## Background
A contractor runs bagging lines in fertilizer plants. It owns its machines and pays for their repairs. Filled woven sacks are still stacked by hand. It needs a palletizing robot arm with a sack gripper, 300 a year. This is a mid-priced product: cost matters, but a stopped line costs more than a better part.

## Goals
- Handle sacks of 20 to 50 kg, 420 to 500 mm wide, up to 800 mm long and 120 to 220 mm thick.
- Carry 120 kg at the tool mounting, gripper included.
- Move 450 sacks an hour, with the pallet 100° round from the pick-up point.
- Pick up as far as 2,200 mm from the slewing axis, from a roller table 800 mm high.
- Stack to 1,600 mm over the floor on pallets 150 mm high, with sack middles 1,300 to 2,000 mm from the axis.
- Slew through 280° and turn the sack through 270°.

## Constraints
- The table's rollers are 118 mm apart. The gaps between them are 30 mm wide and free for 80 mm below the sacks.
- Tool mounting: ISO 9409-1, 125 mm pitch circle, as on the contractor's other grippers.
- Supply: 400 V three-phase, 17 kW at most, and air at 6 bar.
- Mass up to 1,600 kg. The feet must stand on a concrete pad 1,100 mm square.
- Indoors, 0 to 40 °C, in damp, corrosive fertilizer dust.
- If power or air fails, the arm must stand and the sack stay held.
- Mechanical stops must catch each of the arm's main axes at full speed and load.
- The gripper's supply lines wear first. A fitter must be able to change them complete, without taking off their plugs.

The designer's answer:

## What a 50 kg sack asks for
A sack has to be lifted, swung, turned and set down, but never tilted. That takes four powered axes: slewing (J1), shoulder (J2), elbow (J3) and a vertical tool axis (J4). A six-axis arm would add two wrist drives, and these would have to hold the load's offset at the far end of the arm. I leave them out and let linkages keep the tool level.

The gripper may weigh 70 kg, since 120 less 50 is all that the rating leaves. Its made pieces add up to 43 kg, the bought units to 24 kg and the screws to 2 kg, which makes 69 kg. Both of its beams therefore end at 740 mm, just past their guide rails: at 4.45 kg/m, beams of 980 mm would add 2.1 kg and bring it to 71 kg.

## Getting over the stack
The lower arm is 1,030 mm between centres and the forearm 1,140 mm. The shoulder stands 295 mm ahead of the slewing axis, and the tool axis 220 mm ahead of the wrist pivot. At full stretch J3's range still leaves the elbow bent by 40°, which gives a reach of about 2,550 mm.

Height is harder. With the sack's middle 2,000 mm out and the forearm at its upper limit, 14° above level, the wrist pivot is 2,457 mm over the floor. The opening fingers sweep 725 mm below it, so they clear 1,730 mm. The thinnest top sack lies at 1,480 mm. With the base on the floor the fingers would clear only 1,180 mm, so the arm stands on a 550 mm pedestal. A taller cast base would do the same with far more iron; welded steel tube is cheaper.

## Two parallelograms and a rocker
The first parallelogram is carousel, lower arm, rear link and rocker. The second is rocker, forearm, upper link and wrist. Each link is as long as the arm beside it, so the wrist stays level in every position. Every link eye has two taper roller bearings, a seal and a cap.

The J3 motor could sit at the shoulder and work through a crank and a third linkage. That would take some 89 kg of motor and reducer off the elbow, or about 840 N m off J2 at full stretch (89 × 9.81 × 0.96). It would also add pivots that wear, and the owner pays for those. I put the drive at the elbow.

## What each axis holds and gives
**J2.** At full stretch the arm and its load pull with about 5,900 N m. A 35 N m motor through 159:1 at 80% gives 4,452 N m, which isn't enough alone. A gas balancer pushes the arm's heel with some 21 kN at a lever of 110 mm, or 2,300 N m. That leaves 3,600 N m.

**J3.** The links take the wrist's moment, so J3 carries only weight: about 2,100 N m with the forearm level, against 3,472 N m rated.

**J1.** The reducer limits it to 3,136 N m rated and 7,840 N m peak. With about 2,035 kg m² at full reach the peak gives 220°/s², so a 100° slew at 110°/s takes 1.4 s.

**J4.** Gripper and sack have about 10 kg m². Reaching 300°/s in 0.25 s needs 210 N m, against 412 N m rated.

The motors add up to 16.9 kW. All four reducers are cycloidal units whose own bearings carry the tilting load.

## Fingers between the rollers
Suction cups leak on woven sacks and clog with dust, and side clamps let a loose sack slip. Seven fingers a side, 118 mm apart and 15.9 mm wide, pass between the rollers with 7 mm to spare on each side. Their tips dip 58 mm below the sack as they swing.

A 63 mm air cylinder closes each jaw with 1,682 N at a lever of 98 mm, or 165 N m. A 50 kg sack and the 483 N press plate, taken at the finger tips, ask for 84 N m a jaw. Each finger then carries 70 N at 172 mm, which is 45 MPa at the lower screw hole of the 12.7 mm stainless bar. A handwheel and a right- and left-hand screw set the space between the fingers from 377 to 557 mm. The press plate holds sacks from 100 to just under 250 mm thick.

## Castings for 300 a year
At this volume patterns pay, but dies don't. The base is sand-cast iron. The lower arm, rocker, links and post are sand-cast ductile iron. The lower arm is a cored box with 10 mm walls, and J2's peak of 11,130 N m puts only about 25 MPa in it. Its wall follows from casting and stiffness.

Carousel and wrist have walls facing every way, so they are cast round foam patterns, which need neither draft nor loose cores. Forearm and wrist are heat-treated aluminium A356. The forearm weighs about 55 kg; in iron of the same walls it would be some 90 kg heavier, and J2 would have to hold about 4,800 N m.

Pins and caps are turned, harness brackets and the press plate laser-cut, and the other gripper plates sawn or milled. Motors, reducers, bearings, balancer, cylinders and valves are bought.

## Leads through a turning column
An outside loop would sweep round the base and snag, so eleven leads go up through J1's hollow reducer, inside a steel guard tube. Leads rated for 360° of torsion a metre need at least 444 mm of free length for 160° each way. I hang them in a loop into the pedestal, grip them on J1's axis and leave 524 mm straight: 305° a metre.

From the carousel a sleeve follows the arm through clamps to the wrist. There the gripper's cable and hose have couplings. The conduit fitting's hole is slotted to the bracket's edge, so lines, conduit and plugs come away together.

## When an axis runs on
J1's lug meets a 46 mm pin of S355, which bends and is then replaced. It absorbs 5.7 kJ. The moving arm brings 3.75 kJ, and a drive still pushing 1.5 kJ more. J3's raised stop is a 70 × 45 mm buffer, good for about 870 J against 660 J from the moving arm. A drive still pushing with its peak torque would add some 830 J (8,680 N m over 22.5 mm at 234 mm), which is too much for it. The forearm reaches this buffer only when the lower arm leans at least 36° forward; otherwise it first meets a 40 × 10 mm pad at the upper link, which catches only a slow overrun.

J2's two buffers and the one at J3's folded end are small, 50 × 20 mm. They take about 0.2 kJ each, while full speed and load bring 2.3 kJ at J2 and 660 J at J3.

These four buffers and the link pad must give way to steel stops that yield and are then replaced, as at J1, each worked out for the moving arm and every drive that can still push on it. This may cost some travel and heavier castings and, where the pad is now, stronger link pins and bearings, since the blow goes through them. The model that follows doesn't have these stops, and the arm can't be released until it has them.

## Building and mending it
The pedestal is welded and its four seats are milled in one plane. Base, J1 reducer and carousel follow, then the lower arm with its reducer. The balancer is pinned in empty and charged later. Forearm, rocker, wrist and links come next, then the J1 motor and the harness. The gripper is built on the bench. Pins in pairs of holes set each axis to zero.

To lift the arm off its pedestal, the harness saddle underneath must first be opened. That is the price of the long straight run.

## Check against the brief
- **Sacks:** met for width, thickness and length. An 800 mm sack overhangs the finger rows by 38 mm at each end.
- **Payload:** not shown yet. 50 + 69 = 119 of 120 kg rests on estimated weights and leaves out the gripper's hoses and leads. The gripper is still to be weighed, and it can't grow; over 70 kg, it must be lightened.
- **450 an hour:** to be tested; I estimate 7 s a cycle against 8 s.
- **Pick-up reach:** met, about 2,530 mm at table height.
- **Stacking:** met as drawn from 1,300 to 2,000 mm. The new stops may use up no more than the 130 mm by which the fingers clear a 1,600 mm stack at the far end. The sack drops its last 60 mm or so, and its own thickness more beside a sack already laid, because the fingers need room to open. Whether sacks bear this is to be tested; if not, the fingers' swing must change.
- **Slewing and sack turn:** met, 320° and 300°. The conduit limits the second.
- **Rollers and tool mounting:** met for the rollers, with 7 mm to spare a side and 58 of 80 mm used in depth. The flange has the standard's pitch circle and pilot, but its rim is 164 mm and must be turned to 160.
- **Supply:** met for 400 V and 6 bar, missed for power: at the end of its run-up J1 alone takes 7,840 N m × 1.92 rad/s / 0.8 = 18.8 kW. The controller must cap this, and the cycle be worked out anew; the power drawn is to be tested. The motors' ratings add up to 16.9 kW, which leaves only 0.1 kW for losses if all work at full rating at once.
- **Mass:** estimated at 1,234 kg, to be weighed. Heavy castings could bring it near 1,400 kg, still inside the limit.
- **Pad:** met, 942 mm square over the feet.
- **Dust and temperature:** to be tested. Gear rooms have lip seals and O-rings, and what touches the sack is stainless. The gripper's guide rails and lead screw are bare steel, and must be made rustproof or covered.
- **Power or air failure:** to be tested. Each motor has a brake; bistable valves with check valves hold the jaws.
- **Stops:** not shown for J1, whose 5.7 kJ against 5.25 kJ hangs on an estimated inertia; its pin must be sized again from weighed parts. Met by calculation for J3's raised end only if its drive has let go and the lower arm leans at least 36° forward. Missed for J2 and for J3's folded end, whose buffers catch only a slow overrun; the controller's limits and the brakes can't stand in for the stronger stops.
- **Changing the gripper's lines:** met.
- **Cost:** not costed.

One more weak spot is J2's main bearing. It sees up to 10,420 N m of tilt against 11,000 N m allowed, which the supplier must confirm. J1's stop loads it far more: 118 kN at 330 mm is 39 kN m, and most of that tilts this bearing. A softer stop or a stronger bearing must be worked out before release.

design.py (build123d, millimetres) builds the pieces and their assembly, and ends with product, the parts list, where each made piece names the folder of its shop programs. Its other words: bodies: what moves as one, the first standing still; joins: how the copies of a body hold; joints: a tree, each at 0 in the pose drawn; stops: copies that meet at the end of a range; loops: pins that close a linkage; couples: gears, screws, belts and cables; cables: drawn only; order: each copy with the way it comes from, and how far; show: about six seconds of the product at work; stands: false if it is held, hung or bolted down; mounted: what a wall, door or bench holds; carries: the load of its use; yearly: how many are made in a year; spec: the ratings, loads, sizes and flows of such a product; drives: what moves each axis; tools: tool points with their payload; tolerances: datums, sizes and fits that matter, by piece. Part 1 of 6:

FILE: design.py
"""Four-axis bag palletizer, 120 kg, on its pedestal, with a seven-finger sack gripper."""

import math
from collections import defaultdict, namedtuple
from contextlib import contextmanager
from functools import cache

from build123d import *


def polar(r, angle, about=(0, 0)):
    return about[0] + r * math.cos(math.radians(angle)), about[1] + r * math.sin(math.radians(angle))


def heading(a, b):
    return math.degrees(math.atan2(b[1] - a[1], b[0] - a[0]))


# ---------------------------------------------------------------- axes
# The arm reaches toward -x. "w" counts from the arm's middle plane toward the rocker's side (-y).
PED_HIGH = 550
SHOULDER_X, SHOULDER_Z = -295, 675  # J2, from J1 and from the base's mounting face
ARM, FOREARM = 1030, 1140  # between centres; the rear link and the upper link are as long
REAR_LEVER, REAR_LEVER_ANGLE = 440, 27  # rocker's rear arm, and J2 to the post
FRONT_LEVER, FRONT_LEVER_ANGLE = 515, 145  # rocker's front arm, and the wrist's lever
WRIST_OUT = 220  # wrist pivot to J4
TURN, LEAN, DROOP, TOOL_TURN = -16, 23.7, 6.1, 7  # the pose: J1, arm off upright, forearm under level, gripper
J2_RANGE, J3_RANGE, J2_AT_J3_TOP, OVERRUN = (-56, 64), (-70, 32), -20, 0.5  # from the pose; a buffer is met so far past the end of a range
RAISED = 20  # the controller holds J2 + J3, which is the forearm's rise from the pose, under this

DRAFT, STOCK, LEAD_IN = 1.5, 3, 0.8  # of the castings; machining stock; chamfer at a seat's mouth
PLAY, GRIP, SLIDE, SEAT_GRIP, CAP_PLAY = 0.04, 0.02, 0.02, 0.04, 0.2  # a spigot under its H7 bore; a journal over its cone's bore, m6, or under it, g6; a seat under its bearing, P7; a cap's spigot under its bore
CORD, GROOVE_WIDE, GROOVE_DEEP = 3, 3.97, 2.3  # of every O-ring: squeezed 23%, its groove filled to 77%
GALLERY_D = 9  # of every grease way
SPOT_FACE = (24, 2)  # under the head of an M12 screw on a casting: diameter and depth
PITCH = {3: 0.5, 4: 0.7, 5: 0.8, 6: 1, 8: 1.25, 10: 1.5, 12: 1.75, 16: 2, 20: 2.5}
TAP_DRILL = {3: 2.5, 4: 3.3, 5: 4.2, 6: 5, 8: 6.8, 10: 8.5, 12: 10.2, 16: 14, 20: 17.5}
CLEAR = {3: 3.4, 4: 4.5, 5: 5.5, 6: 6.6, 8: 9, 10: 11, 12: 13.5, 16: 17.5, 20: 22}
HEAD = {3: (5.5, 2.5), 4: (7, 3), 5: (8.5, 4), 6: (10, 5), 8: (13, 6), 10: (16, 8), 12: (18, 10), 16: (24, 14), 20: (30, 17)}  # ISO 4762: head, key

# ---------------------------------------------------------------- bought units, catalogue sizes
Motor = namedtuple("Motor", "side flange length spigot pilot circle screw shaft reach key draw cap")
MOTOR_5K5 = Motor(180, 20, 335, 114.3, 3.2, 200, 12, 35, 79, 10, 10, 45)
MOTOR_4K4 = MOTOR_5K5._replace(length=255)
MOTOR_1K5 = Motor(130, 12, 180, 110, 5, 145, 8, 22, 55, 6, 6, 35)
# front, back: the case's flange, behind the output face. On that face: output, its screws' circle; ways, the grease ways through the stage; ring, the O-ring round them
Reducer = namedtuple("Reducer", "outer body carrier length front back circle screw count bore dowel output ways ring")
J2_WAY, J3_WAYS, J4_WAY, J4_CLOCK = (88, 147), (104, (180, 130)), (29, 280), -15  # radius and angle of the grease ways; J4's carrier against the tool
J4_DOWEL_ANGLE = 105  # on the tool flange; the drain passes opposite, and the other places take screws: on degreased faces they pass 2,300 N m
J4_SCREW_ANGLES = [a for a in range(15, 375, 30) if a % 180 != J4_DOWEL_ANGLE]
SHOULDER_REDUCER = Reducer(325, 284, 253, 137.5, 55, 80, 305, 12, 24, 53, 10, 226, [polar(J2_WAY[0], -J2_WAY[1])], 200)  # size 500N
ARM_REDUCER = Reducer(370, 328, 290, 145, 55, 80, 350, 12, 16, 53, 10, 260, [polar(J3_WAYS[0], a) for a in J3_WAYS[1]], 230)  # size 450E
WRIST_REDUCER = Reducer(170, 136, 112, 62, 10, 26, 156, 6, 16, 38, 6, 98, [polar(J4_WAY[0], J4_CLOCK - J4_WAY[1])], 76)
BASE_REDUCER = Reducer(486, 410, 390, 147, 21, 46, 455, 12, 16, 131, 10, 350, [], 302)
SPUR_STAGE = 16  # a solid reducer's planet gears lie at its rear face, and reach so far in
DOWEL_IN, DOWEL_OVER = {6: 10, 10: 15, 12: 14}, 0.01  # how far a dowel stands in each piece; its m6 over the reamed hole
# A pilot centres each reducer and the screws' friction carries its torque. A diamond pin clocks it, and is free toward the pilot: the width of its lands
DIAMOND_LAND = {6: 1, 10: 1.5}
Buffer = namedtuple("Buffer", "d high stud long")
BUFFER, LOW_BUFFER, HIGH_BUFFER = Buffer(50, 20, 10, 20), Buffer(40, 10, 8, 10), Buffer(70, 45, 10, 16)
Bearing = namedtuple("Bearing", "bore outer wide inner_wide outer_wide roller count angle lean apex reach")
B32006 = Bearing(30, 55, 17, 17, 13, 5.9, 19, 16, 14.06, -76.84, 87.45)
B32008 = Bearing(40, 68, 19, 19, 14.5, 6.6, 22, 13.86, 12.36, -114.3, 126.16)
B30210 = Bearing(50, 90, 21.75, 20, 17, 9.4, 20, 16, 14.12, -127.99, 143.47)
SEAL_35, SEAL_40, SEAL_50, SEAL_70, SEAL_90 = (35, 52, 7), (40, 62, 7), (50, 72, 8), (70, 90, 10), (90, 110, 12)

# ---------------------------------------------------------------- pedestal
TOP_LONG, TOP_WIDE, TOP_THICK, TOP_CORNER, TOP_HOLE = 756, 724, 25.4, 32, 480
PLASMA_BREAK = 2  # the chamfer on plasma-cut edges that lie open to the hand
TOP_SKIM, TOP_SEAT_FROM, TOP_SEAT = 1.4, 162, 224  # the four seats for the base's feet are milled after welding
TOP_Z = PED_HIGH + TOP_SKIM - TOP_THICK
LEG, LEG_AT, TUBE_WALL, TUBE_R = 127, 286, 6.35, 10
RAIL_WIDE, UPPER_RAIL, LOWER_RAIL, LOWER_RAIL_Z = 101.6, 114.3, 63.5, 215
FOOT, FOOT_THICK, ANCHOR_AT = 370, 15.88, 145
GUSSET_OUT, GUSSET_HIGH = 118, 160
LEG_LONG, RAIL_LONG = TOP_Z - FOOT_THICK, 2 * LEG_AT - LEG

# ---------------------------------------------------------------- base
BASE_LONG, BASE_WIDE, BASE_CORNER, BASE_PAD_FROM = 740, 710, 70, 190
BASE_PARTING, BASE_WEB, BASE_PAD, BASE_SPOT, BASE_HIGH = 6, 32, 45, 43, 266
BASE_CONE = [(0, BASE_PARTING), (313, BASE_PARTING), (311, 72, 20), (246, 205, 30), (244, BASE_HIGH + STOCK), (0, BASE_HIGH + STOCK)]
BASE_ROOM = [(0, -40), (297, -40), (297, 68, 15), (232, 200, 15), (202, 226, 6), (202, 300), (0, 300)]
BOX_BACK, BOX_HIGH, BOX_WALL = 455, 230, 18
BOX_PLAN = [(150, 186), (330, 186, 20), (375, 240, 20), (BOX_BACK, 240)]
BASE_BOLTS, BASE_EYES, BASE_DOWELS = [(243, 315), (323, 226)], (308, 296), (278, 303)
# The base slides over one round pin and one diamond pin, whose lands lie across the line between them: the two pitches may differ by 0.12
LOCATOR_D, LOCATOR_HIGH, LOCATOR_SHANK, LOCATOR_LAND, LOCATOR_GRIP = 12, 20, 10, 2.5, 0.02
BASE_WASHER = (21, 37, 4)
SIDE_BOX_HALF, SIDE_BOX_OUT, SIDE_BOX_HIGH = 104, 385, 172
DRAIN_ANGLE, DRAIN_Z, DRAIN_LONG = 155, 205, 50  # J1's grease leaves under the cycloid stage, by a pipe through the neck
J1_ZERO = polar(256, 25)  # a mastering pin drops through the deck into the base when the arm stands straight
PANEL_THICK, PANEL_HALF, PANEL_Z = 6.35, 236, (8, 228)
PANEL_GAP, HATCH_GAP, FOAM = 4, 2, 1.5  # spacers keep these gaps; a gasket is so many times as thick, and is squeezed by a third
BULKHEAD_X, ENTRY_AT, ENTRY_WINDOW, BASE_EARTH, PANEL_EARTH = 320, (-85, 118), (56, 18), (30, 130), (50, 50)  # inside the box
SOCKET_YS, SOCKET_Z, HATCH_Y, HATCH_Z, AIR_Y, AIR_Z = (-150, -45), 108, 115, 150, 110, 55  # the power socket, and the signal socket beside it
STOP_X, STOP_PIN_X, STOP_PIN_D, STOP_PIN_LONG, STOP_BOSS_HIGH, STOP_BOSS_R, STOP_FOOT = 375, 330, 46, 118, 48, 48, 16
LUG_HALF, LUG_OUT, LUG_Z = 50, 348, (324, 344)
GUARD_X, GUARD_Z = 145, 427  # the harness guard's screws on the carousel's side wall

# ---------------------------------------------------------------- carousel
CARRIER_Z, GEAR_ROOM, DECK = BASE_HIGH + BASE_REDUCER.back, 354, 385
TABLE = [(0, 303), (244, 303), (248, 317), (305, 319, 3), (305, 345, 3), (293, 350), (292, DECK, 5), (0, DECK)]
TABLE_POCKET = [(204, 290), (236, 290), (236, 325), (272, 332), (276, 337), (276, 363), (270, 369), (210, 369), (204, 363)]  # with bevelled corners
MODULE, PINION_TEETH, WHEEL_TEETH, WHEEL_Z, WHEEL_THICK, BACKLASH = 2.5, 24, 108, 324, 24, 0.12
J1_MOTOR_ANGLE, J1_MOTOR_Z, J1_PLUGS, J1_SHAFT_CORE = 70, 425, 90, 69
J1_MOTOR_OUT = MODULE * (PINION_TEETH + WHEEL_TEETH) / 2
J2_CARRIER_W, J2_DRUM_W, J2_BACK_W, J2_MOTOR_W = -100, -26, -140, -150
J2_PLUG_R, J2_PLUG_W = 188, -112  # the grease plug on the drum's rim
J2_DRUM = [(0, J2_BACK_W), (158, J2_BACK_W, 12), (187, -105, 20), (187, J2_DRUM_W + 2), (0, J2_DRUM_W + 2)]
STAND_X, STAND_W, STAND_WALL, LEAD_CLAMP_Z = -96, (-136, -64), 20, 480  # the stand's rear face, its sides, and the saddle on it for the leads of J1 and J2
J2_STAND = [(-440, 570), (-345, 400, 60), (-275, 352), (STAND_X, 352), (STAND_X, 540, 60), (-66, 600, 30), (-66, 750, 10), (-295, 675)]
STAND_ROOM, STAND_WINDOWS = [(-316, 402, 12), (-122, 402, 12), (-122, 540, 8), ("via", -225, 482), (-352, 476, 8)], [(-240, 440), (-150, 440)]
STAND_RIBS, STAND_RIB = (-262, -185, -112), [(-45, 378), (80, 378), (80, 476), (60, 470), ("via", -8, 430)]
BUTTRESSES = {-207: [(125, 378), (204, 378), (204, 390, 8), (134, 530), (125, 530)], -112: [(125, 378), (182, 378), ("via", 166, 435), (134, 470), (125, 470)]}
J2_BUFFER_R, J2_BUFFER_W, J2_ZERO_W, J2_ZERO_R = 228, -45, -80, 197
CAROUSEL_FOOT = (-545, 554, -490, 598)
BRIDGE, BRIDGE_W = [(-125, 560), (262, 560), (262, 636), (95, 636), (20, 650, 150), (-45, 680, 30), (-45, 760, 6), (-125, 720)], (-41, -13)
DECK_BACK, WALL_W, INNER_WALL_W, SHELF_Z = 275, (210, 230), (52, 70), 640
SIDE_WALL = [(-105, 372), (DECK_BACK, 372), (DECK_BACK, 635), (235, 635), ("via", 25, 555), (-105, 390)]
BALANCER_W, REAR_PIN, HEEL_PIN = 145, (340, 520), (17, 120)  # the heel's pin lies in the lower arm's own frame
BALANCER_PIN, BALANCER_PIN_LONG, PIN_HEAD, BRACKET_W, EYE_WIDE, FORK_GAP = 25, 150, 32, (58, 230), 64, 76
# Each of the balancer's eyes runs between two bronze collars. One stands on a machined seat in the far cheek, and the other on the head of the pin,
# which its screw draws against the cap. A collar's flange: diameter and length; its hub's length; the play on each side of the eye
THRUST_FLANGE, THRUST_HUB, THRUST_PLAY = (48, 3), 6, 0.2
THRUST_HALF = EYE_WIDE / 2 + THRUST_PLAY + THRUST_FLANGE[1] + THRUST_HUB
THRUST_SEAT_W, PIN_HEAD_LONG, KEEPER_CIRCLE = BALANCER_W - THRUST_HALF, BRACKET_W[1] - BALANCER_W - THRUST_HALF, 46
BRACKET_SIDE = [(DECK_BACK, 402), (300, 402), (300, 440, 10), (422, 520, 55), (300, 600, 10), (300, 638), (DECK_BACK, 638)]
POST_W, POST_WEB_W, POST_FOOT, POST_FOOT_W = (-1, 55), (2, 40), 24, (-42, 70)
POST_SIDE = [(112, 655), (262, 655), (226, 790, 420), (128, 912), (62, 850)]
POST_WINDOW = [(172, 682, 5), (216, 682, 5), (156, 800, 4)]

# ---------------------------------------------------------------- lower arm: x from J2 to J3, y forward, z is w
ARM_PARTING, ARM_FAR, ARM_NEAR, ARM_WALL = 72, 66, 290, 10
HUB_R, HUB_FACE, HUB_RIM, HUB_FLOOR, HUB_PLUGS = 196, 80, -20, 54, [(60, -105), (-106, -56)]
HUB_CORE_R = SHOULDER_REDUCER.body / 2 - STOCK
HEAD_R, HEAD_NEAR, HEAD_FLOOR, HEAD_RECESS = 180, 130, 120, 312
ARM_SIDE = [(-72, 202, 70), (-72, 20, 110), (60, -108, 130), (270, -80, 300), (800, -74, 160), (930, -130, 45), (1010, -130, 42), (1010, 138, 42), (235, 140, 150), (120, 202, 90)]
ARM_ROOM = [(182, -78, 32), (300, -69, 200), (860, -63, 32), (860, 127, 32), (225, 130, 100), (104, 158, 32)]
ARM_FORK = [(-90, -140), (190, -140), (85, 150, 30), (40, 176, 30), (-90, 176)]
FORK_NEAR, CHEEK_FLOOR, HEEL_SEAT_D, HEEL_CAP_CIRCLE = 208, BRACKET_W[1], 94, 66
CHEEK_POCKETS = [([(18, 48, 8), (70, -28, 40), (112, -44, 6), (112, 10, 30), (92, 72, 10)], 40), ([(122, -48, 6), (158, -48, 6), (158, 4, 6), (122, 4, 6)], 30), ([(92, 104, 10), (150, 60, 10), (150, 100, 10), (100, 135, 10)], 4)]
HUB_WEB = [(30, -190), (235, -80), (235, 0), (30, 0)]
ARM_LUG_R, ARM_LUG_WEB, ARM_LUG_HALF, ARM_LUG_W = (200, 258), 213, 22, -94  # a channel that reaches over the drum, and meets J2's buffers
FOLD_AT, FOLD_W, FOLD_THICK = 135, 20, 38  # the buffer that the folded forearm meets: along the forearm's underside, and across; its lug
HEAD_FACE_W, HEAD_FACE_D = 68, 340  # faced to clear the turning case of J3's reducer by 4
ARM_SPARES, ARM_EARTHS, ROCKER_EARTH = [(778, -3), (744, -20)], [(385, -14), (530, -14)], (-175, 166)
ARM_CLAMPS, ARM_CLAMP_Y = (250, 675), 30
J3_CARRIER_W = 80
STUB_W, STUB_FLANGE, STUB_THICK, STUB_CIRCLE = 105, 150, 16, 118

# ---------------------------------------------------------------- forearm: x from J3 to the rear, y up, z is w
FORE_HALF, FORE_WALL, NOSE_HALF, NOSE_R, NOSE_CORE = 58, 10, 40, 52, 56
FORE_SIDE = [(-90, -160), (-90, 140), (-560, 112, 2500), (-900, 62, 1500), (-1130, 40, 20), (-1150, -70, 20), (-1040, -98, 90), (-720, -52, 1500), (-380, -74, 900)]
FORE_ROOM = [(-205, -114, 15), (-205, 122, 15), (-250, 120, 12), (-250, 42, 12), (-280, 42, 12), (-280, 118, 15), (-560, 102, 2500), (-900, 52, 1000), (-1078, 34, 10), (-1078, -40, 10), (-1100, -72, 7), (-1040, -87, 60), (-720, -42, 1500), (-380, -64, 900)]  # with a cross rib under the block of J3's upper stop
FORE_CREASE = [(-760, 100), (-1062, -42, 20), (-1140, -110), (-1260, -110), (-1260, 100)]
FORE_HUB = [(0, -92), (140, -92), (146, -106, 2), (166, -106, 5), (191, -40, 30), (193, 0), (187, 0), (186.9, STOCK), (0, STOCK)]
J3_MOTOR_W = -150  # on a turret, so that the motor's shaft ends 6 short of the reducer
FORE_HUB_ROOM = [(0, J3_MOTOR_W + 24), (72, J3_MOTOR_W + 24, 8), (75, -70, 6), (152, -70, 3), (159.5, -66, 2), (161, STOCK), (160, 40), (0, 40)]
J3_ZERO_R = 208  # a mastering pin goes through the hub's ear into the lower arm when the two stand square
FORE_PADS, LINK_PAD_W = [(-945, -16), (-915, 0)], 24
# J3's upper stop: the face of the block on the forearm, the middle of the buffer that it meets, the top of block and lug, and the wall under the block
LIFT_ANGLE, LIFT_R, LIFT_W, LIFT_NEAR, LIFT_WALL = 160, 234, 96, 129, 28
FORE_WINDOW, WINDOW_FRAME, PAD_HIGH = (-290, -22, -222, 34), 10, 4
FORE_CLAMP_X, FORE_CLAMP_Y, HUB_SADDLE = -540, 25, Pos(-246, 82) * Rot(0, 0, 245)  # the harness runs along the saddle's x

# ---------------------------------------------------------------- rocker and links
ROCKER_W, ROCKER_HUB_R, ROCKER_HUB_W, ROCKER_CORE, ROCKER_SHOULDER, ROCKER_SHOULDER_BORE = (135, 178), 82, 200, 76, (169.75, 174.25), 81
ROCKER_SIDE = [(-256, 252, 8), (-284, 192, 8), (-150, 105, 300), (0, -135, 78), (150, 35, 420), (402, 140, 15), (370, 236, 15), (60, 122, 720)]
ROCKER_PANEL = [(-220, 216, 8), (-238, 181, 8), (-138, 118, 300), (-88, 38, 8), (112, 24, 12), (335, 140, 20), (322, 202, 20), (58, 104, 640)]
ROCKER_PANEL_DEEP, ROCKER_FRONT_DEEP, ROCKER_RAMP = 18, 7, (-70, 10)  # the panel's floor rises toward the front arm, which the crank twists
CRANK_ROOT = polar(FRONT_LEVER - 190, FRONT_LEVER_ANGLE - 3)
CRANK_SECTIONS = {-52: (-53, 135.5, 23, 172), -25: (-50, 130, 22, 173), 5: (-46, 114, 20, 174), 70: (-39, 82, 25, 151), 140: (-35, 66, 33, 114), 175: (-35, 64, 35, 108)}  # from the root toward the pin: across, and w
BOSS_R, BOSS_LONG = 54, 56  # of every boss that a link pin stands in
EYE_R, EYE_LONG, EYE_GAP, EYE_CORE = 52, 65, 2, 42
EYE_SHOULDER, EYE_SHOULDER_BORE, CAP_CIRCLE, CAP_THICK = (30, 36), 49, 84, 8  # along a pin, from its boss's face
PIN_FOOT, PIN_FOOT_LONG, PIN_CIRCLE = 58, 18, 42
REAR_LINK_W, UPPER_LINK_W = POST_W[1] + EYE_GAP + EYE_LONG / 2, 24.5
REAR_BOSS_W, FRONT_BOSS_W = REAR_LINK_W + EYE_LONG / 2 + EYE_GAP, UPPER_LINK_W + EYE_LONG / 2 + EYE_GAP
LINK_BOW, REAR_LINK_WIDE, UPPER_LINK_WIDE, LINK_HALF, LINK_WEB, LINK_RIM = 97, 90, 70, 23, 10, 11
REAR_POCKETS, REAR_PADS = [(95, 465), (555, 925)], (70, 510, 955)
UPPER_POCKETS, UPPER_PADS = [(100, 375), (430, 712), (767, 1045)], (72, 402, 740, 1070)

# ---------------------------------------------------------------- wrist: origin on its pivot, z up
WRIST_HALF, WRIST_GAP, WRIST_BOSS_R, WRIST_FRONT, WRIST_FLOOR = 95, 42, 62, -335, -70
NECK_R, J4_CASE_Z, TUB_FLOOR, J4_MOTOR_Z = 88, -122, -62, -30
J4_PORT_Z, J4_PORTS = -80, {"J4 fill": 100, "J4 vent": 160}  # over the reducer; the old grease leaves under it, by the plug in the tool flange
WRIST_WALL = [(10, -60), (10, 50), (-40, 58), ("via", -170, 138), (-290, 268), (-420, 335), (-440, 250), (-350, 215, 80), (-300, 140), (-300, -60)]
WRIST_WINDOW = [(-208, -3, 6), (-76, -3, 6), (-76, 26, 6), (-212, 96, 6)]
LEVER_BACK, LEVER_BACK_W = [(-306, 150), (-306, 268, 6), (-420, 330), (-436, 252), (-350, 218, 80)], 62  # it stiffens the lever ahead of the motor
SHIELD_SCREWS = [(-195, 8), (-135, 8)]
WRIST_CAP_CIRCLE, WRIST_CAP_THICK, NOSE_SHOULDER, NOSE_SHOULDER_BORE = 104, 10, 7, 61
FLANGE_D, FLANGE_THICK, FLANGE_CIRCLE, FLANGE_PILOT = 164, 24, 125, 80  # ISO 9409-1-125-6-M10
FLANGE_RECESS, FLANGE_SPIGOT, FLANGE_DRAIN_Z = 8, 4, 15
J4_FACE_Z = J4_CASE_Z - WRIST_REDUCER.back

# ---------------------------------------------------------------- gripper: origin on J4 at the wrist pivot's height, fingers along x
FRAME_Z, FRAME_THICK, FRAME_LONG, FRAME_WIDE = -216.7, 12.7, 420, 266.7  # FRAME_Z: the frame plate's underside
BEAM_X, BEAM_LONG, BEAM_WIDE, BEAM_HIGH, SLOT_LIP = 190, 740, 40, 80, 4.5
GUIDE_LONG, GUIDE_HIGH, GUIDE_SCREWS = 720, 40, range(-330, 331, 60)
SLED_Z = FRAME_Z - BEAM_HIGH - GUIDE_HIGH  # top of the sleds
SLED_LONG, SLED_WIDE, SLED_THICK, SLED_TRAVEL = 596, 158.75, 12.7, 45
JAW_Y, JAW_SHAFT, BLOCK_X, BLOCK_HIGH, BLOCK_BOLTS = 240, 25, 235, 36.5, 105  # UCP205
JAW_Z = SLED_Z - SLED_THICK - BLOCK_HIGH
JAW_SWING, CRANK, CRANK_THICK, SWING_X, SWING_THICK, HUB_D = 54, 110, 16, 272, 18, 50
FINGERS, FINGER_PITCH, FINGER_WIDE, FINGER_THICK = 7, 118, 15.875, 12.7
FINGER_TOP, FINGER_DROP, FINGER_TINE, FINGER_BEND = 88, 288, 172, 28
BAR_LONG, BAR_HIGH, BAR_THICK, BAR_DROPS = 740, 31.75, 19.05, (106, 197)
TRUNNION = (-387, -288)  # y, z of the near jaw's cylinder
CYLINDER_D, CYLINDER_LONG, TRUNNION_D, TRUNNION_SPAN, TRUNNION_FLANGE, TRUNNION_THICK = 76, 221, 20, 90, 24, 16  # ISO 15552, 63 x 100, with its trunnion flange
FORK_PIN, FORK_LONG, FORK_SLOT, FORK_WIDE = 16, 64, 32, 32  # ISO 8140, M16 x 1.5
TRUNNION_BUSH, CRANK_BUSH, SPINDLE_BUSH, BUSH_GRIP = (TRUNNION_D, 23, 15), (FORK_PIN, 18, 15), (20, 23, 10), 0.03
SPINDLE_X, SPINDLE_Z, SPINDLE_D, SPINDLE_LEAD, NUT_Y, SUPPORT_Y, WHEEL_Y = 112, -294, 20, 4, 195, 120, -430
PRESS_Z, PRESS_LONG, PRESS_WIDE = -513, 440, 200
PRESS_STROKE, PRESS_OUT = 150, 100  # its stroke, and how far it is out as drawn: it holds sacks from 100 to 250 thick on the tines

# ---------------------------------------------------------------- harness
SLEEVE_D, CONDUIT_D = 40, 26  # the silver sleeve, the gripper's black conduit
CLAMP_LONG, CLAMP_WIDE, CLAMP_THICK, CLAMP_SCREWS = 130, 84, 6.35, (50, 30)
FORE_STRIPS = (-390, FORE_CLAMP_X + CLAMP_SCREWS[0], FORE_CLAMP_X - CLAMP_SCREWS[0])
SADDLE_SCREW, SADDLE_SCREWS, SADDLE_THICK, SADDLE_WIDE = 4, 33, 3, 24
STAR_SQUEEZE, STAND_OFF = 0.6, 25.4  # a saddle squeezes its rubber cable star so much; the block under the wrist's saddle keeps the sleeve off the pivot's cap
POWER_D, SIGNAL_D, GRIPPER_D, HOSE_D, EARTH_D = {"J1": 17, "J2": 17, "J3": 15, "J4": 12}, 6.5, 9, 8, 4.5
# The leads hang in a loop into the pedestal, where a saddle grips them on J1's axis. From there to the guard tube's mouth they stand straight and untied, and take J1's twist;
# they are clamped with J1 on its mastering pin, in the middle of its range. The bundle's diameter, the saddle's height over the floor, the loop's radius
RISER_D, RISER_Z, RISER_BEND = 50, 407, 85
TORSION = 360  # degrees a metre, each way, that every lead through J1 is rated for
CROSS_BAR_WIDE, CROSS_BAR_SEAT = 40, 120  # the cranked bar between two upper rails that carries this saddle, and its level middle

X, Y, Z = Vector(1, 0, 0), Vector(0, 1, 0), Vector(0, 0, 1)
SUBTRACT = Mode.SUBTRACT
ON_X = Plane(origin=(0, 0, 0), x_dir=Y, z_dir=X).location  # a plate that stands across x, upright
SHOULDER = (SHOULDER_X, SHOULDER_Z)
ELBOW = polar(ARM, 90 + LEAN, SHOULDER)
WRIST = polar(FOREARM, 180 + DROOP, ELBOW)
POST_TOP = polar(REAR_LEVER, REAR_LEVER_ANGLE, SHOULDER)
REAR, FRONT = polar(REAR_LEVER, REAR_LEVER_ANGLE), polar(FRONT_LEVER, FRONT_LEVER_ANGLE)
J1_MOTOR = polar(J1_MOTOR_OUT, J1_MOTOR_ANGLE)


# ---------------------------------------------------------------- features
def outline(nodes):
    """A face through corners (x, y), rounded corners (x, y, radius) and arcs ("via", x, y)."""
    points = [node[1:] if node[0] == "via" else node[:2] for node in nodes]
    if sum(a[0] * b[1] - a[1] * b[0] for a, b in zip(points, points[1:] + points[:1])) < 0:
        nodes = nodes[::-1]
    edges, count = [], len(nodes)
    for k, node in enumerate(nodes):
        after = nodes[(k + 1) % count]
        if node[0] == "via":
            edges.append(Edge.make_three_point_arc(nodes[k - 1][:2], node[1:], after[:2]))
        elif after[0] != "via":
            edges.append(Edge.make_line(node[:2], after[:2]))
    face = Face(Wire(edges))
    for x, y, radius in (node for node in nodes if len(node) == 3 and node[0] != "via"):
        face = face.fillet_2d(radius, [face.vertices().sort_by_distance((x, y, 0))[0]])
    return face


def oblong(x0, y0, x1, y1, radius=0):
    return outline([(x, y, radius) if radius else (x, y) for x, y in ((x0, y0), (x1, y0), (x1, y1), (x0, y1))])


def round_face(d, at=(0, 0)):
    return Face(Wire.make_circle(d / 2, Plane((*at, 0))))


def slot_face(a, b, wide, via=None):
    """A slot with round ends from a to b, straight or bent through via."""
    path = Edge.make_three_point_arc(a, via, b) if via else Edge.make_line(a, b)
    face = Face(Wire([path]).offset_2d(wide / 2))
    return face if face.normal_at().Z > 0 else -face


def slab(face, z0, z1, edge=0, draft=DRAFT, on=Plane.XY):
    """The face drawn from z0 to z1 of a plane; it narrows by the draft, and its far edge is rounded."""
    high = Z * abs(z1 - z0)
    solid = Solid.extrude_taper(face, high, draft) if draft else Solid.extrude(face, high)
    if edge:
        solid = solid.fillet(edge, solid.faces().filter_by(Axis.Z).sort_by(Axis.Z)[-1].edges())
    return (solid if z1 > z0 else solid.mirror(Plane.XY)).moved(on.location * Pos(0, 0, z0))


def wall(face, z0, z1, edge, on=Plane.XZ):
    """A wall that a core forms: no draft, and both its edges rounded."""
    solid = Solid.extrude(face.moved(Pos(0, 0, z0)), Z * (z1 - z0))
    return solid.fillet(edge, [e for f in solid.faces().filter_by(Axis.Z) for e in f.edges()]).moved(on.location)


def facing(at, way):
    """The place at a point whose z runs along a direction."""
    return Plane(origin=at, z_dir=way, x_dir=X if abs(Vector(way).normalized().X) < 0.9 else Y).location


def spun(profile, at=(0, 0, 0), way=Z):
    """A profile of (radius, height) nodes, revolved."""
    return Solid.revolve(outline(profile).moved(Rot(90, 0, 0)), 360, Axis.Z).moved(facing(at, way))


def rod(d, at, way, long):
    return Solid.make_cylinder(d / 2, long, Plane(facing(at, way)))


def block(x0, y0, z0, x1, y1, z1):
    return Solid.make_box(abs(x1 - x0), abs(y1 - y0), abs(z1 - z0), Plane((min(x0, x1), min(y0, y1), min(z0, z1))))


def circle(d, angles, at=(0, 0, 0), way=Z):
    """Points on a pitch circle: at the angles given, or so many evenly spaced."""
    angles = [360 * k / angles for k in range(angles)] if isinstance(angles, int) else angles
    return [(facing(at, way) * Pos(*polar(d / 2, a))).position for a in angles]


def quarters(x, y, z=0, at=(0, 0)):
    return [Vector(at[0] + i * x, at[1] + j * y, z) for i, j in ((1, 1), (-1, 1), (-1, -1), (1, -1))]


# kind: "plain", "blind", "tapped" (blind), "tapped through", "reamed", "reamed blind" or "bored" (H7, to a flat floor); sink: a counterbore's diameter and depth; fine: a thread's pitch, if it isn't coarse; cone: a countersink's diameter
Holes = namedtuple("Holes", "points into d deep kind sink fine cone", defaults=("plain", None, None, None))
# a machined round face or bore: its floor's middle, the way it looks, the depth of the cut, what the core left open
Seat = namedtuple("Seat", "at up d deep cored fit", defaults=(0, False))
# a machined flat: its middle, the way it looks, its two sides, the depth of the cut
Flat = namedtuple("Flat", "at up long wide deep")
# an O-ring's groove in a machined face: its middle, the way the face looks, the ring's bore
Groove = namedtuple("Groove", "at up bore")


def tapped(points, into, size, deep, through=False):
    return Holes([Vector(p) for p in points], into, size, deep, "tapped through" if through else "tapped")


def drilled(points, into, d, deep, sink=None):
    return Holes([Vector(p) for p in points], into, d, deep, "plain", sink)


def reamed(points, into, d, deep):
    return Holes([Vector(p) for p in points], into, d, deep, "reamed")


def bored(points, into, d, deep):
    return Holes([Vector(p) for p in points], into, d, deep, "bored")


def dowel_holes(points, into, d):
    return Holes([Vector(p) for p in points], into, d, DOWEL_IN[d] + 1, "reamed blind")


def grease_ports(points, into, deep):
    """Fill and drain of a gear room, for DIN 906 M10 x 1."""
    return tapped(points, into, 10, deep, True)._replace(fine=1)


def grease_gallery(name, at, into, deep):
    """A long drilling, with the same plug in its mouth."""
    return {name: tapped([at], into, 10, 11)._replace(fine=1), f"{name} gallery": drilled([at], into, GALLERY_D, deep)._replace(kind="blind")}


def ring(bore, outer, z0, z1):
    return spun([(bore / 2, z0), (outer / 2, z0), (outer / 2, z1), (bore / 2, z1)])


def tap_drill(holes):
    return holes.d - holes.fine if holes.fine else TAP_DRILL[holes.d]


def pilot_depth(holes):
    return holes.deep + 3 * (holes.fine or PITCH[holes.d]) * (holes.kind == "tapped") if "tapped" in holes.kind else holes.deep


def cut(features):
    """Takes a table of seats, flats, grooves and holes out of the piece that is being built. Threads are plain."""
    tools = []
    for f in features.values():
        if isinstance(f, Seat):
            r, lead = f.d / 2, LEAD_IN * f.fit
            mouth = [(r, f.deep - lead), (r + lead, f.deep)] if lead else [(r, f.deep)]
            tools.append(spun([(0, 0), (r, 0), *mouth, (0, f.deep)], f.at, f.up))
        elif isinstance(f, Flat):
            tools.append(block(-f.long / 2, -f.wide / 2, 0, f.long / 2, f.wide / 2, f.deep).moved(facing(f.at, f.up)))
        elif isinstance(f, Groove):
            tools.append(ring(f.bore + CORD - GROOVE_WIDE, f.bore + CORD + GROOVE_WIDE, -GROOVE_DEEP, 0).moved(facing(f.at, f.up)))
        else:
            steps = [(f.sink[0] / 2, -2), (f.sink[0] / 2, f.sink[1]), (f.d / 2, f.sink[1])] if f.sink else [(f.cone / 2, 0), (f.d / 2, (f.cone - f.d) / 2)] if f.cone else [(f.d / 2, 0)]
            steps += [(f.d / 2, f.deep)] + [(tap_drill(f) / 2, z) for z in (f.deep, pilot_depth(f))] if f.kind == "tapped" else [(f.d / 2, f.deep)]
            tools += [spun([(0, steps[0][1]), *steps, (0, steps[-1][1])], p, f.into) for p in f.points]
    add(tools, mode=SUBTRACT)


def machined(blank, features):
    with BuildPart() as piece:
        add(blank)
        cut(features)
    return piece.part


def carrier_ring(reducer, at, way, turn):
    """The sixteen screws of the carrier of J2's or J3's reducer, in four groups."""
    return circle(reducer.output, [turn + 90 * k + a for k in range(4) for a in (-18, -6, 6, 18)], at, way)


def carrier_dowel(reducer):
    return polar(reducer.output / 2, 135)


def case_ring(reducer, at, way):
    return circle(reducer.circle, [360 * (k + 0.5) / reducer.count for k in range(reducer.count)], at, way)


def case_dowel(reducer, at, into):
    return dowel_holes([Vector(at) + X * reducer.circle / 2], into, reducer.dowel)


def buffer_stud(buffer, seat):
    """seat: the buffer's place, with z out of its face."""
    return tapped([seat.position], -Plane(seat).z_dir, buffer.stud, buffer.long + 3)


def off_draft(reach):
    return reach * math.tan(math.radians(DRAFT))


def motor_ring(motor, at, way):
    return circle(motor.circle, range(45, 405, 90), at, way)


def motor_seat(name, motor, at, up, seal, through, thread=24, cored=0):
    """Spigot, shaft seal and screws of a servomotor's flange."""
    at, deep = Vector(at), motor.pilot + 1
    return {f"{name} spigot": Seat(at - up * deep, up, motor.spigot, deep, 0, True),
            **({f"{name} seal seat": Seat(at - up * (deep + seal[2] + 1), up, seal[1], seal[2] + 1, 0, True)} if seal else {}),
            f"{name} shaft way": Seat(at - up * through[1], up, through[0], through[1] - deep - (seal[2] + 1 if seal else 0), cored),
            f"{name} screws": tapped(motor_ring(motor, at, up), -up, motor.screw, thread)}


def pin_boss(name, at, out):
    """A link pin's seat. at: the middle of the boss's face toward the link; out: toward the link."""
    at = Vector(at)
    back = at - out * BOSS_LONG
    return {f"{name} face": Seat(at, out, 2 * BOSS_R + 6, STOCK + 0.5), f"{name} pin seat": Seat(at - out * PIN_FOOT_LONG, out, PIN_FOOT, PIN_FOOT_LONG, 0, True),
            f"{name} screws": drilled(circle(PIN_CIRCLE, range(30, 390, 60), back, Z if abs(out.Z) else -Y), out, CLEAR[6], BOSS_LONG - PIN_FOOT_LONG),
            f"{name} jack hole": drilled([back], out, TAP_DRILL[8], BOSS_LONG - PIN_FOOT_LONG)}


def link_eye(name, x, out):
    """Two bearing seats, back to back, and the seal's. out: from the pin's boss toward the cap."""
    def at(s):
        return X * x + out * (s - EYE_GAP - EYE_LONG / 2)
    end, seal = EYE_GAP + EYE_LONG, SEAL_40[2] + 1
    return {f"{name} cap face": Seat(at(end), out, 2 * EYE_R + 6, STOCK + 0.5, EYE_CORE), f"{name} outer bearing": Seat(at(EYE_SHOULDER[1]), out, B32006.outer - SEAT_GRIP, end - EYE_SHOULDER[1], EYE_CORE, True),
            f"{name} shoulder": Seat(at(EYE_SHOULDER[0] - 0.5), out, EYE_SHOULDER_BORE, EYE_SHOULDER[1] - EYE_SHOULDER[0] + 0.5, EYE_CORE),
            f"{name} seal face": Seat(at(EYE_GAP), -out, 2 * EYE_R + 6, STOCK + 0.5, EYE_CORE), f"{name} seal seat": Seat(at(EYE_GAP + seal), -out, SEAL_40[1], seal, EYE_CORE, True),
            f"{name} inner bearing": Seat(at(EYE_SHOULDER[0]), -out, B32006.outer - SEAT_GRIP, EYE_SHOULDER[0] - EYE_GAP - seal, EYE_CORE, True),
            f"{name} cap screws": tapped(circle(CAP_CIRCLE, 6, at(end)), -out, 6, 14)}


# ---------------------------------------------------------------- castings: each as cast, then what is machined
def box_plan(inset=0, back=BOX_BACK):
    half = [(x if x < BOX_BACK else back, y - inset, *r) for x, y, *r in BOX_PLAN]
    return outline([(x, -y, *r) for x, y, *r in half] + half[::-1])


@cache
def base_outside():
    """The base's pattern; the two boxes run on into their core prints."""
    x, y = BASE_LONG / 2, BASE_WIDE / 2
    with BuildPart() as base:
        add(slab(oblong(-x + 2, -y + 2, x - 2, y - 2, BASE_CORNER), BASE_PARTING, BASE_WEB, 4))
        for corner in quarters(1, 1):
            pad = outline([(i * corner.X, j * corner.Y, r) for i, j, r in ((BASE_PAD_FROM, BASE_PAD_FROM, 10), (x, BASE_PAD_FROM, 10), (x, y, BASE_CORNER), (BASE_PAD_FROM, y, 10))])
            add([slab(pad, BASE_PARTING, BASE_PAD, 4), slab(pad, BASE_PARTING, -STOCK)])
        add(spun(BASE_CONE))
        add(slab(box_plan(back=BOX_BACK + 50), BASE_PARTING, BOX_HIGH - 2, 8, 1))
        add(slab(oblong(-SIDE_BOX_HALF, 150, SIDE_BOX_HALF, SIDE_BOX_OUT + 50), BASE_PARTING, SIDE_BOX_HIGH, 6, 1))
        add(slab(oblong(STOP_X - 100, -114, STOP_X + 54, 114, 12), BOX_HIGH - 4, BOX_HIGH + STOCK))
    return base.part


@cache
def base_core():
    with BuildPart() as core:
        add(spun(BASE_ROOM))
        add(slab(box_plan(BOX_WALL + 2, BOX_BACK + 20), BASE_PARTING + BOX_WALL, BOX_HIGH - BOX_WALL, 8, 0))
        add(slab(oblong(BOX_WALL - SIDE_BOX_HALF, 150, SIDE_BOX_HALF - BOX_WALL, SIDE_BOX_OUT + 20), BASE_PARTING + BOX_WALL, SIDE_BOX_HIGH - BOX_WALL, 8, 0))
        # a bulkhead shuts the box off but for the cables' window, and the roof is thick under the stop
        add(block(BULKHEAD_X - BOX_WALL, -BASE_WIDE / 2, 0, BULKHEAD_X, BASE_WIDE / 2, BOX_HIGH), mode=SUBTRACT)
        add(slab(oblong(BULKHEAD_X - 12, -112, STOP_X + 48, 112, 10), BOX_HIGH, BOX_HIGH - 38, 4, 0), mode=SUBTRACT)
        add(slab(oblong(-ENTRY_WINDOW[0], -ENTRY_WINDOW[1], *ENTRY_WINDOW, 4).moved(Pos(*ENTRY_AT)), BULKHEAD_X - BOX_WALL - 1, BULKHEAD_X + 1, 0, 0, Plane.YZ))
    return core.part


@cache
def base_casting():
    with BuildPart() as base:
        add(base_outside())
        split(bisect_by=Plane.YZ.offset(BOX_BACK), keep=Keep.BOTTOM)
        split(bisect_by=Plane.ZX.offset(SIDE_BOX_OUT), keep=Keep.BOTTOM)
        add(base_core(), mode=SUBTRACT)
    return base.part


PANEL_SCREWS = [(y, z) for y in (-215, -72, 72, 215) for z in (PANEL_Z[0] + 8, PANEL_Z[1] - 8)] + [(s * (PANEL_HALF - 8), sum(PANEL_Z) / 2) for s in (-1, 1)]
STOP_SCREWS, ENTRY_SCREWS = quarters(32, 92, BOX_HIGH, (STOP_X, 0)), quarters(65, 16)
STOP_DOWELS, COVER_SCREWS = [Vector(STOP_X, y, BOX_HIGH) for y in (-92, 92)], [(x, z) for x in (-92, 92) for z in (15, SIDE_BOX_HIGH - 11)]
DRAIN_WAY = Vector(polar(1, DRAIN_ANGLE))
BASE = {
    **{f"foot {k + 1}": Flat(p, -Z, 200, 185, STOCK + 0.5) for k, p in enumerate(quarters(BASE_PAD_FROM + 90, BASE_PAD_FROM + 83))},
    "reducer face": Seat((0, 0, BASE_HIGH), Z, 494, STOCK + 0.5, 404),
    "reducer spigot": Seat((0, 0, 222), Z, BASE_REDUCER.body, BASE_HIGH - 222, 404, True),
    "reducer screws": tapped(case_ring(BASE_REDUCER, (0, 0, BASE_HIGH), Z), -Z, 12, 29),
    "reducer dowel": case_dowel(BASE_REDUCER, (0, 0, BASE_HIGH), -Z),
    "drain": drilled([DRAIN_WAY * 256 + Z * DRAIN_Z], -DRAIN_WAY, 20, 44),
    "J1 zero": reamed([(*J1_ZERO, BOX_HIGH - 2)], -Z, 10, BOX_WALL - 2),
    "dowels": reamed(quarters(*BASE_DOWELS, BASE_PAD), -Z, LOCATOR_D, BASE_PAD),
    "cover screws": tapped([(x, SIDE_BOX_OUT, z) for x, z in COVER_SCREWS], -Y, 5, 12),
    "bolts": drilled([p for at in BASE_BOLTS for p in quarters(*at, BASE_PAD)], -Z, CLEAR[20], BASE_PAD, (BASE_WASHER[1] + 3, BASE_PAD - BASE_SPOT)),
    "eye seats": drilled(quarters(*BASE_EYES, BASE_PAD), -Z, 38, BASE_PAD - BASE_SPOT),
    "eyes": tapped(quarters(*BASE_EYES, BASE_SPOT), -Z, 16, BASE_SPOT, True),
    "panel screws": tapped([(BOX_BACK, y, z) for y, z in PANEL_SCREWS], -X, 6, 14),
    "locating holes": drilled(quarters(145, 335, BASE_WEB), -Z, 9, BASE_WEB - BASE_PARTING),  # they screw the casting to the machine's table
    "stop face": Flat((STOP_X - 22, 0, BOX_HIGH), Z, 160, 236, STOCK + 0.5),
    "stop screws": tapped(STOP_SCREWS, -Z, 12, 24), "stop dowels": dowel_holes(STOP_DOWELS, -Z, 12),
    "entry screws": tapped([(BULKHEAD_X, ENTRY_AT[0] + p.X, ENTRY_AT[1] + p.Y) for p in ENTRY_SCREWS], -X, 5, 11),
    "earth screw": tapped([(BULKHEAD_X, *BASE_EARTH)], -X, 6, 11),
}


def make_base():
    return machined(base_casting(), BASE)


@cache
def stop_casting():
    """J1's stop: a ribbed shoe for the pin that the carousel's lug meets, 8 degrees past each end of the range."""
    with BuildPart() as stop:
        add(slab(oblong(-98, -112, 52, 112, 10), -STOCK, STOP_FOOT, 3))
        add(slab(round_face(2 * STOP_BOSS_R, (STOP_PIN_X - STOP_X, 0)), 10, STOP_BOSS_HIGH, 4))
        for y in range(-66, 67, 44):
            high = 62 if abs(y) > STOP_PIN_D else STOP_BOSS_HIGH - 6  # the inner ribs leave the pin room to bend
            add(slab(outline([(-50, y - 8, 3), (45, y - 8, 3), (45, y + 8, 3), (-50, y + 8, 3)]), 10, high, 0, 2) & slab(outline([(-55, 0), (50, 0), (0, 62), (-55, 62)]), -80, 80, 0, 0, Plane.XZ))
        add(slab(oblong(-47, -70, -24, 70, 4), 10, STOP_BOSS_HIGH - 3, 3))
    return stop.part


STOP = {"foot": Flat((-23, 0, 0), -Z, 162, 240, STOCK + 0.5), "pin": Seat((STOP_PIN_X - STOP_X, 0, STOP_BOSS_HIGH + 0.5), -Z, STOP_PIN_D, STOP_BOSS_HIGH + 0.5, 0, True),
        "screws": drilled(quarters(32, 92, STOP_FOOT), -Z, CLEAR[12], STOP_FOOT, SPOT_FACE), "dowels": reamed([(0, p.Y, STOP_FOOT) for p in STOP_DOWELS], -Z, 12, STOP_FOOT),
        "set screw": tapped([(STOP_PIN_X - STOP_X - STOP_BOSS_R, 0, 28)], X, 6, STOP_BOSS_R - STOP_PIN_D / 2 + 0.5, True)}


def make_stop():
    return machined(stop_casting(), STOP)


def side(x, z, w):
    """A point of an upright piece, from its place in the arm's plane."""
    return Vector(x, -w, z)


def j2_stop(end, sense):
    """The face under one of J2's buffers, in the arm's plane: x runs out from J2, and sense * y toward the arm's lug."""
    return Pos(*SHOULDER) * Rot(0, 0, 90 + LEAN - end - sense * (OVERRUN + ARM_LUG_HALF)) * Pos(0, -sense * BUFFER.high)


J2_STOPS = [(j2_stop(end, sense), sense) for end, sense in zip(J2_RANGE, (-1, 1))]

J2_BUFFERS = [Plane.XZ.location * face * facing((J2_BUFFER_R, 0, J2_BUFFER_W), Y * sense) for face, sense in J2_STOPS]
J2_PLUG, J2_PLUG_WAY = side(*polar(J2_PLUG_R, J2_WAY[1], SHOULDER), J2_PLUG_W), side(*polar(1, J2_WAY[1]), 0)


@cache
def carousel_casting():
    with BuildPart() as carousel:
        add(spun(TABLE))
        add(wall(outline([(-40, -WALL_W[1] + 1, 8), (DECK_BACK - 1, -WALL_W[1] + 1, 8), (DECK_BACK - 1, 40, 8), (-40, 40, 8)]), 371, DECK - 1, 3, Plane.XY))
        add(wall(oblong(-LUG_OUT, -LUG_HALF, -280, LUG_HALF, 6), *LUG_Z, 3, Plane.XY))  # the lug that meets J1's stop, and its three ribs
        add([wall(outline([(-284, 338), (12 - LUG_OUT, 338), (-292, DECK - 2), (-284, DECK - 2)]), w - 6, w + 6, 2) for w in (-36, 0, 36)])
        # J1's motor stands on a neck, with a boss under each of its screws
        add([wall(oblong(-86.5, -86.5, 86.5, 86.5, 14).moved(Pos(*J1_MOTOR)), J1_MOTOR_Z - 16, J1_MOTOR_Z + STOCK, 2, Plane.XY), rod(132, (*J1_MOTOR, DECK - 5), Z, J1_MOTOR_Z - DECK)])
        add([rod(30, p, Z, J1_MOTOR_Z - DECK) for p in motor_ring(MOTOR_5K5, (*J1_MOTOR, DECK - 5), Z)])
        add(rod(J1_SHAFT_CORE, (*J1_MOTOR, GEAR_ROOM - 5), Z, 90), mode=SUBTRACT)
        # the shoulder's drum on its stand, a closed box that the balancer and J1 twist with 11,500 N m; ribs on both its sides, and the motor's pad
        add(spun(J2_DRUM, side(*SHOULDER, 0), -Y))
        add(spun([(0, -30), (14, -30), (13, 0, 2), (0, 0)], J2_PLUG, J2_PLUG_WAY))
        add(wall(outline(J2_STAND), *STAND_W, 6))
        add(slab(oblong(-94, -94, 94, 94, 14).moved(Pos(*SHOULDER)), J2_BACK_W + 2, J2_MOTOR_W - STOCK, 0, 0, Plane.XZ))
        for x, rib in [*[(x, STAND_RIB) for x in STAND_RIBS], *BUTTRESSES.items()]:
            add(wall(outline(rib), x - 10, x + 10, 4, Plane.YZ))
        add(wall(outline(STAND_ROOM), STAND_W[0] + STAND_WALL, STAND_W[1] - STAND_WALL, 7), mode=SUBTRACT)
        add([rod(40, side(*at, STAND_W[0]), -Y, STAND_WALL + 1) for at in STAND_WINDOWS], mode=SUBTRACT)  # the sand leaves by these
        # the seats of J2's buffers, and the boss for its mastering pin
        for face, sense in J2_STOPS:
            add(wall(outline([(172, 0), (258, 0, 4), (258, -30 * sense, 8), (150, -86 * sense)]).moved(face), -108, -17, 2))
        add(wall(oblong(*CAROUSEL_FOOT, 3), -105, -20, 2))  # the casting stands on this while the bracket's pads are milled
        add(spun([(0, 178), (17, 178), (15, J2_ZERO_R, 2), (0, J2_ZERO_R)], side(*SHOULDER, J2_ZERO_W)))
        # the balancer's tunnel: side wall, inner wall, the post's shelf and the bridge to the drum
        add(wall(outline(SIDE_WALL), *WALL_W, 5))
        add(wall(oblong(95, 375, DECK_BACK - 1, SHELF_Z - 6), *INNER_WALL_W, 4))
        add(wall(oblong(92, -INNER_WALL_W[1] - 1, DECK_BACK - 2, 42, 8), SHELF_Z - 24, SHELF_Z + STOCK, 3, Plane.XY))
        add(wall(oblong(252, 375, DECK_BACK - 3, SHELF_Z - 10), -39, INNER_WALL_W[0] + 5, 4))
        add(wall(outline(BRIDGE), *BRIDGE_W, 4))
        add(wall(outline([(-135, 563), (-70, 563), (-70, 735), (-135, 715)]), -110, -22, 4))
        for w0, w1 in ((198, WALL_W[1] - 1), (58, 92)):
            add(wall(oblong(236, 378, DECK_BACK + STOCK, SHELF_Z - 7, 6), w0, w1, 3))
        add(spun([(0, 290), (146, 290), (145, GEAR_ROOM - 4), (141, GEAR_ROOM), (41, GEAR_ROOM), (41, 400), (0, 400)]), mode=SUBTRACT)  # the gear room
        add(spun([(0, WHEEL_Z - 6), (42, WHEEL_Z - 6, 3), (41, GEAR_ROOM - 1, 4), (0, GEAR_ROOM - 1)], (*J1_MOTOR, 0)), mode=SUBTRACT)  # the pinion's, with a floor that lies on the reducer
        add(spun(TABLE_POCKET) - rod(104, (*J1_MOTOR, 280), Z, 100), mode=SUBTRACT)
        add(spun([(0, -1), (35, -1), ("via", 28, 10), (35, 21), (0, 21)], side(55, GUARD_Z, WALL_W[0]), -Y), mode=SUBTRACT)  # the harness leaves by this rounded throat
        add(spun([(0, J2_CARRIER_W + 6), (168, J2_CARRIER_W + 6), (171, J2_DRUM_W), (202, J2_DRUM_W), (202, 85), (0, 85)], side(*SHOULDER, 0), -Y), mode=SUBTRACT)  # room for J2
    return carousel.part


J1_CARRIER_ANGLES = [J1_MOTOR_ANGLE + 30 * k for k in range(1, 12)]
J1_DOWEL = polar(BASE_REDUCER.output / 2, J1_MOTOR_ANGLE + 195)
J2_OUTPUT = Plane.XZ.location * Pos(*SHOULDER, J2_CARRIER_W) * Rot(180, 0, 0)  # the output face of J2's reducer
POST_SCREWS, POST_DOWELS = [(166, -54), (254, -54), (112, 24), (254, 24)], [(140, 24), (226, -54)]
BRACKET_SCREWS, BRACKET_DOWELS = [(w, z) for w in (76, 213) for z in (420, 618)], [side(DECK_BACK, 480, 76), side(DECK_BACK, 560, 213)]
GUARD_SCREWS = circle(102, 4, (0, 0, DECK))
LEAD_CLAMP = side(STAND_X, LEAD_CLAMP_Z, sum(STAND_W) / 2)
CAROUSEL = {
    "J1 face": Seat((0, 0, CARRIER_Z - 6), -Z, 494, STOCK + 0.5, 290),
    "J1 spigot": Seat((0, 0, CARRIER_Z), -Z, BASE_REDUCER.carrier, 6, 290, True),
    "J1 groove": Groove((0, 0, CARRIER_Z), -Z, BASE_REDUCER.ring),
    "J1 screws": tapped(circle(BASE_REDUCER.output, J1_CARRIER_ANGLES, (0, 0, CARRIER_Z)), Z, 16, 28),
    "J1 dowel": dowel_holes([(*J1_DOWEL, CARRIER_Z)], Z, 10),
    "J1 motor face": Flat((*J1_MOTOR, J1_MOTOR_Z), Z, 178, 178, STOCK + 0.5),
    **motor_seat("J1 motor", MOTOR_5K5, (*J1_MOTOR, J1_MOTOR_Z), Z, None, (76, J1_MOTOR_Z - GEAR_ROOM + 2), cored=J1_SHAFT_CORE),
    "J1 motor groove": Groove((*J1_MOTOR, J1_MOTOR_Z), Z, 130),
    "guard seal seat": Seat((0, 0, GEAR_ROOM + SEAL_90[2]), -Z, SEAL_90[1], SEAL_90[2], 82, True),
    "guard bore": Seat((0, 0, DECK + 0.5), -Z, SEAL_90[0], DECK + 0.5 - GEAR_ROOM - SEAL_90[2], 82, True),
    "guard screws": tapped(GUARD_SCREWS, -Z, 5, 12),
    "post face": Flat((183, -14, SHELF_Z), Z, 200, 130, STOCK + 0.5),
    "post screws": tapped([(x, y, SHELF_Z) for x, y in POST_SCREWS], -Z, 12, 19), "post dowels": dowel_holes([(*at, SHELF_Z) for at in POST_DOWELS], -Z, 10),
    "J2 spigot": Seat(side(*SHOULDER, J2_CARRIER_W), -Y, SHOULDER_REDUCER.carrier, 6, 0, True),
    "J2 groove": Groove(side(*SHOULDER, J2_CARRIER_W), -Y, SHOULDER_REDUCER.ring),
    "J2 dowel": dowel_holes([(J2_OUTPUT * Pos(*carrier_dowel(SHOULDER_REDUCER))).position], Y, 10),
    **grease_gallery("J2 grease", J2_PLUG, -J2_PLUG_WAY, J2_PLUG_R - J2_WAY[0] + GALLERY_D),
    "J2 grease way": drilled([side(*polar(*J2_WAY, SHOULDER), J2_CARRIER_W)], Y, GALLERY_D - 1, J2_CARRIER_W - J2_PLUG_W),
    "J2 front buffer": buffer_stud(BUFFER, J2_BUFFERS[0]), "J2 rear buffer": buffer_stud(BUFFER, J2_BUFFERS[1]),
    "J2 zero": dowel_holes([side(SHOULDER_X, SHOULDER_Z + J2_ZERO_R, J2_ZERO_W)], -Z, 10),
    "J1 zero": reamed([(*J1_ZERO, DECK)], -Z, 10, DECK - 316),
    "J2 motor face": Flat(side(*SHOULDER, J2_MOTOR_W), Y, 192, 192, STOCK + 0.5),
    **motor_seat("J2 motor", MOTOR_5K5, side(*SHOULDER, J2_MOTOR_W), Y, SEAL_50, (58, 51)),
    "J2 screws": drilled(carrier_ring(SHOULDER_REDUCER, side(*SHOULDER, J2_BACK_W), Y, 0), -Y, CLEAR[12], J2_CARRIER_W - J2_BACK_W, (20, 10)),
    **{f"bracket pad {k + 1}": Flat(side(DECK_BACK, 517, w), X, 46, 254, STOCK + 0.5) for k, w in enumerate((75, 213))},
    "bracket screws": tapped([side(DECK_BACK, z, w) for w, z in BRACKET_SCREWS], -X, 12, 28), "bracket dowels": dowel_holes(BRACKET_DOWELS, -X, 10),
    "guard plate screws": tapped([side(GUARD_X, GUARD_Z + z, WALL_W[1]) for z in (-22, 22)], Y, 8, 20, True),
    "lead clamp screws": tapped([LEAD_CLAMP + Z * s * SADDLE_SCREWS for s in (-1, 1)], -X, SADDLE_SCREW, 8),
    "spare screws": tapped([side(x, 572, WALL_W[1]) for x in (168, 212)], Y, 12, 20, True),
    "J1 grease": grease_ports([(*polar(110, a), DECK) for a in (215, 290)], -Z, DECK - GEAR_ROOM),
    # the casting is screwed to the machine's table through these
    "deck tooling holes": drilled(circle(512, (125, 215), Z * DECK), -Z, 9, DECK - 316),
    "web tooling holes": drilled([side(*at, STAND_W[1]) for at in STAND_WINDOWS], Y, 9, STAND_WALL),
    "bridge tooling holes": drilled([side(x, 590, BRIDGE_W[1]) for x in (-30, 10)], Y, 9, BRIDGE_W[1] - BRIDGE_W[0]),
    "wall tooling holes": drilled([side(DECK_BACK - 3, z, w) for z in (485, 545) for w in (-22, 38)], -X, 9, 20),
}


def make_carousel():
    return machined(carousel_casting(), CAROUSEL)


@cache
def post_casting():
    """The rear link's anchor, in the carousel's frame; it draws both ways from the middle of its web."""
    parting = sum(POST_WEB_W) / 2
    with BuildPart() as post:
        for web, foot, boss in zip(POST_WEB_W, POST_FOOT_W, (POST_W[0], POST_W[1] + STOCK)):
            add(slab(outline(POST_SIDE), parting, web, 5, on=Plane.XZ))
            add(slab(outline(POST_WINDOW), web, parting, 0, 3, Plane.XZ), mode=SUBTRACT)
            add(slab(oblong(93, SHELF_Z - STOCK - 0.4, DECK_BACK - 2, SHELF_Z + POST_FOOT + 3.5, 3), parting, foot, on=Plane.XZ))
            add(slab(round_face(2 * BOSS_R, POST_TOP), parting, boss, 3, on=Plane.XZ))
    return post.part


POST = {"foot": Flat((183, -14, SHELF_Z), -Z, 200, 130, STOCK + 0.5),
        **{f"{name} screw seats": Flat(side(183, SHELF_Z + POST_FOOT + 10, web + s), -Y * s, 224, 20, abs(foot - web)) for name, s, web, foot in zip(("far", "near"), (-1, 1), POST_WEB_W, POST_FOOT_W)},
        "screws": drilled([(*at, SHELF_Z + POST_FOOT) for at in POST_SCREWS], -Z, CLEAR[12], POST_FOOT), "dowels": reamed([(*at, SHELF_Z + POST_FOOT) for at in POST_DOWELS], -Z, 10, POST_FOOT),
        **pin_boss("top", side(*POST_TOP, POST_W[1]), -Y)}


def make_post():
    return machined(post_casting(), POST)


BRACKET_FOOT = DECK_BACK - STOCK
BRACKET_LEAN = off_draft(REAR_PIN[0] - BRACKET_FOOT)
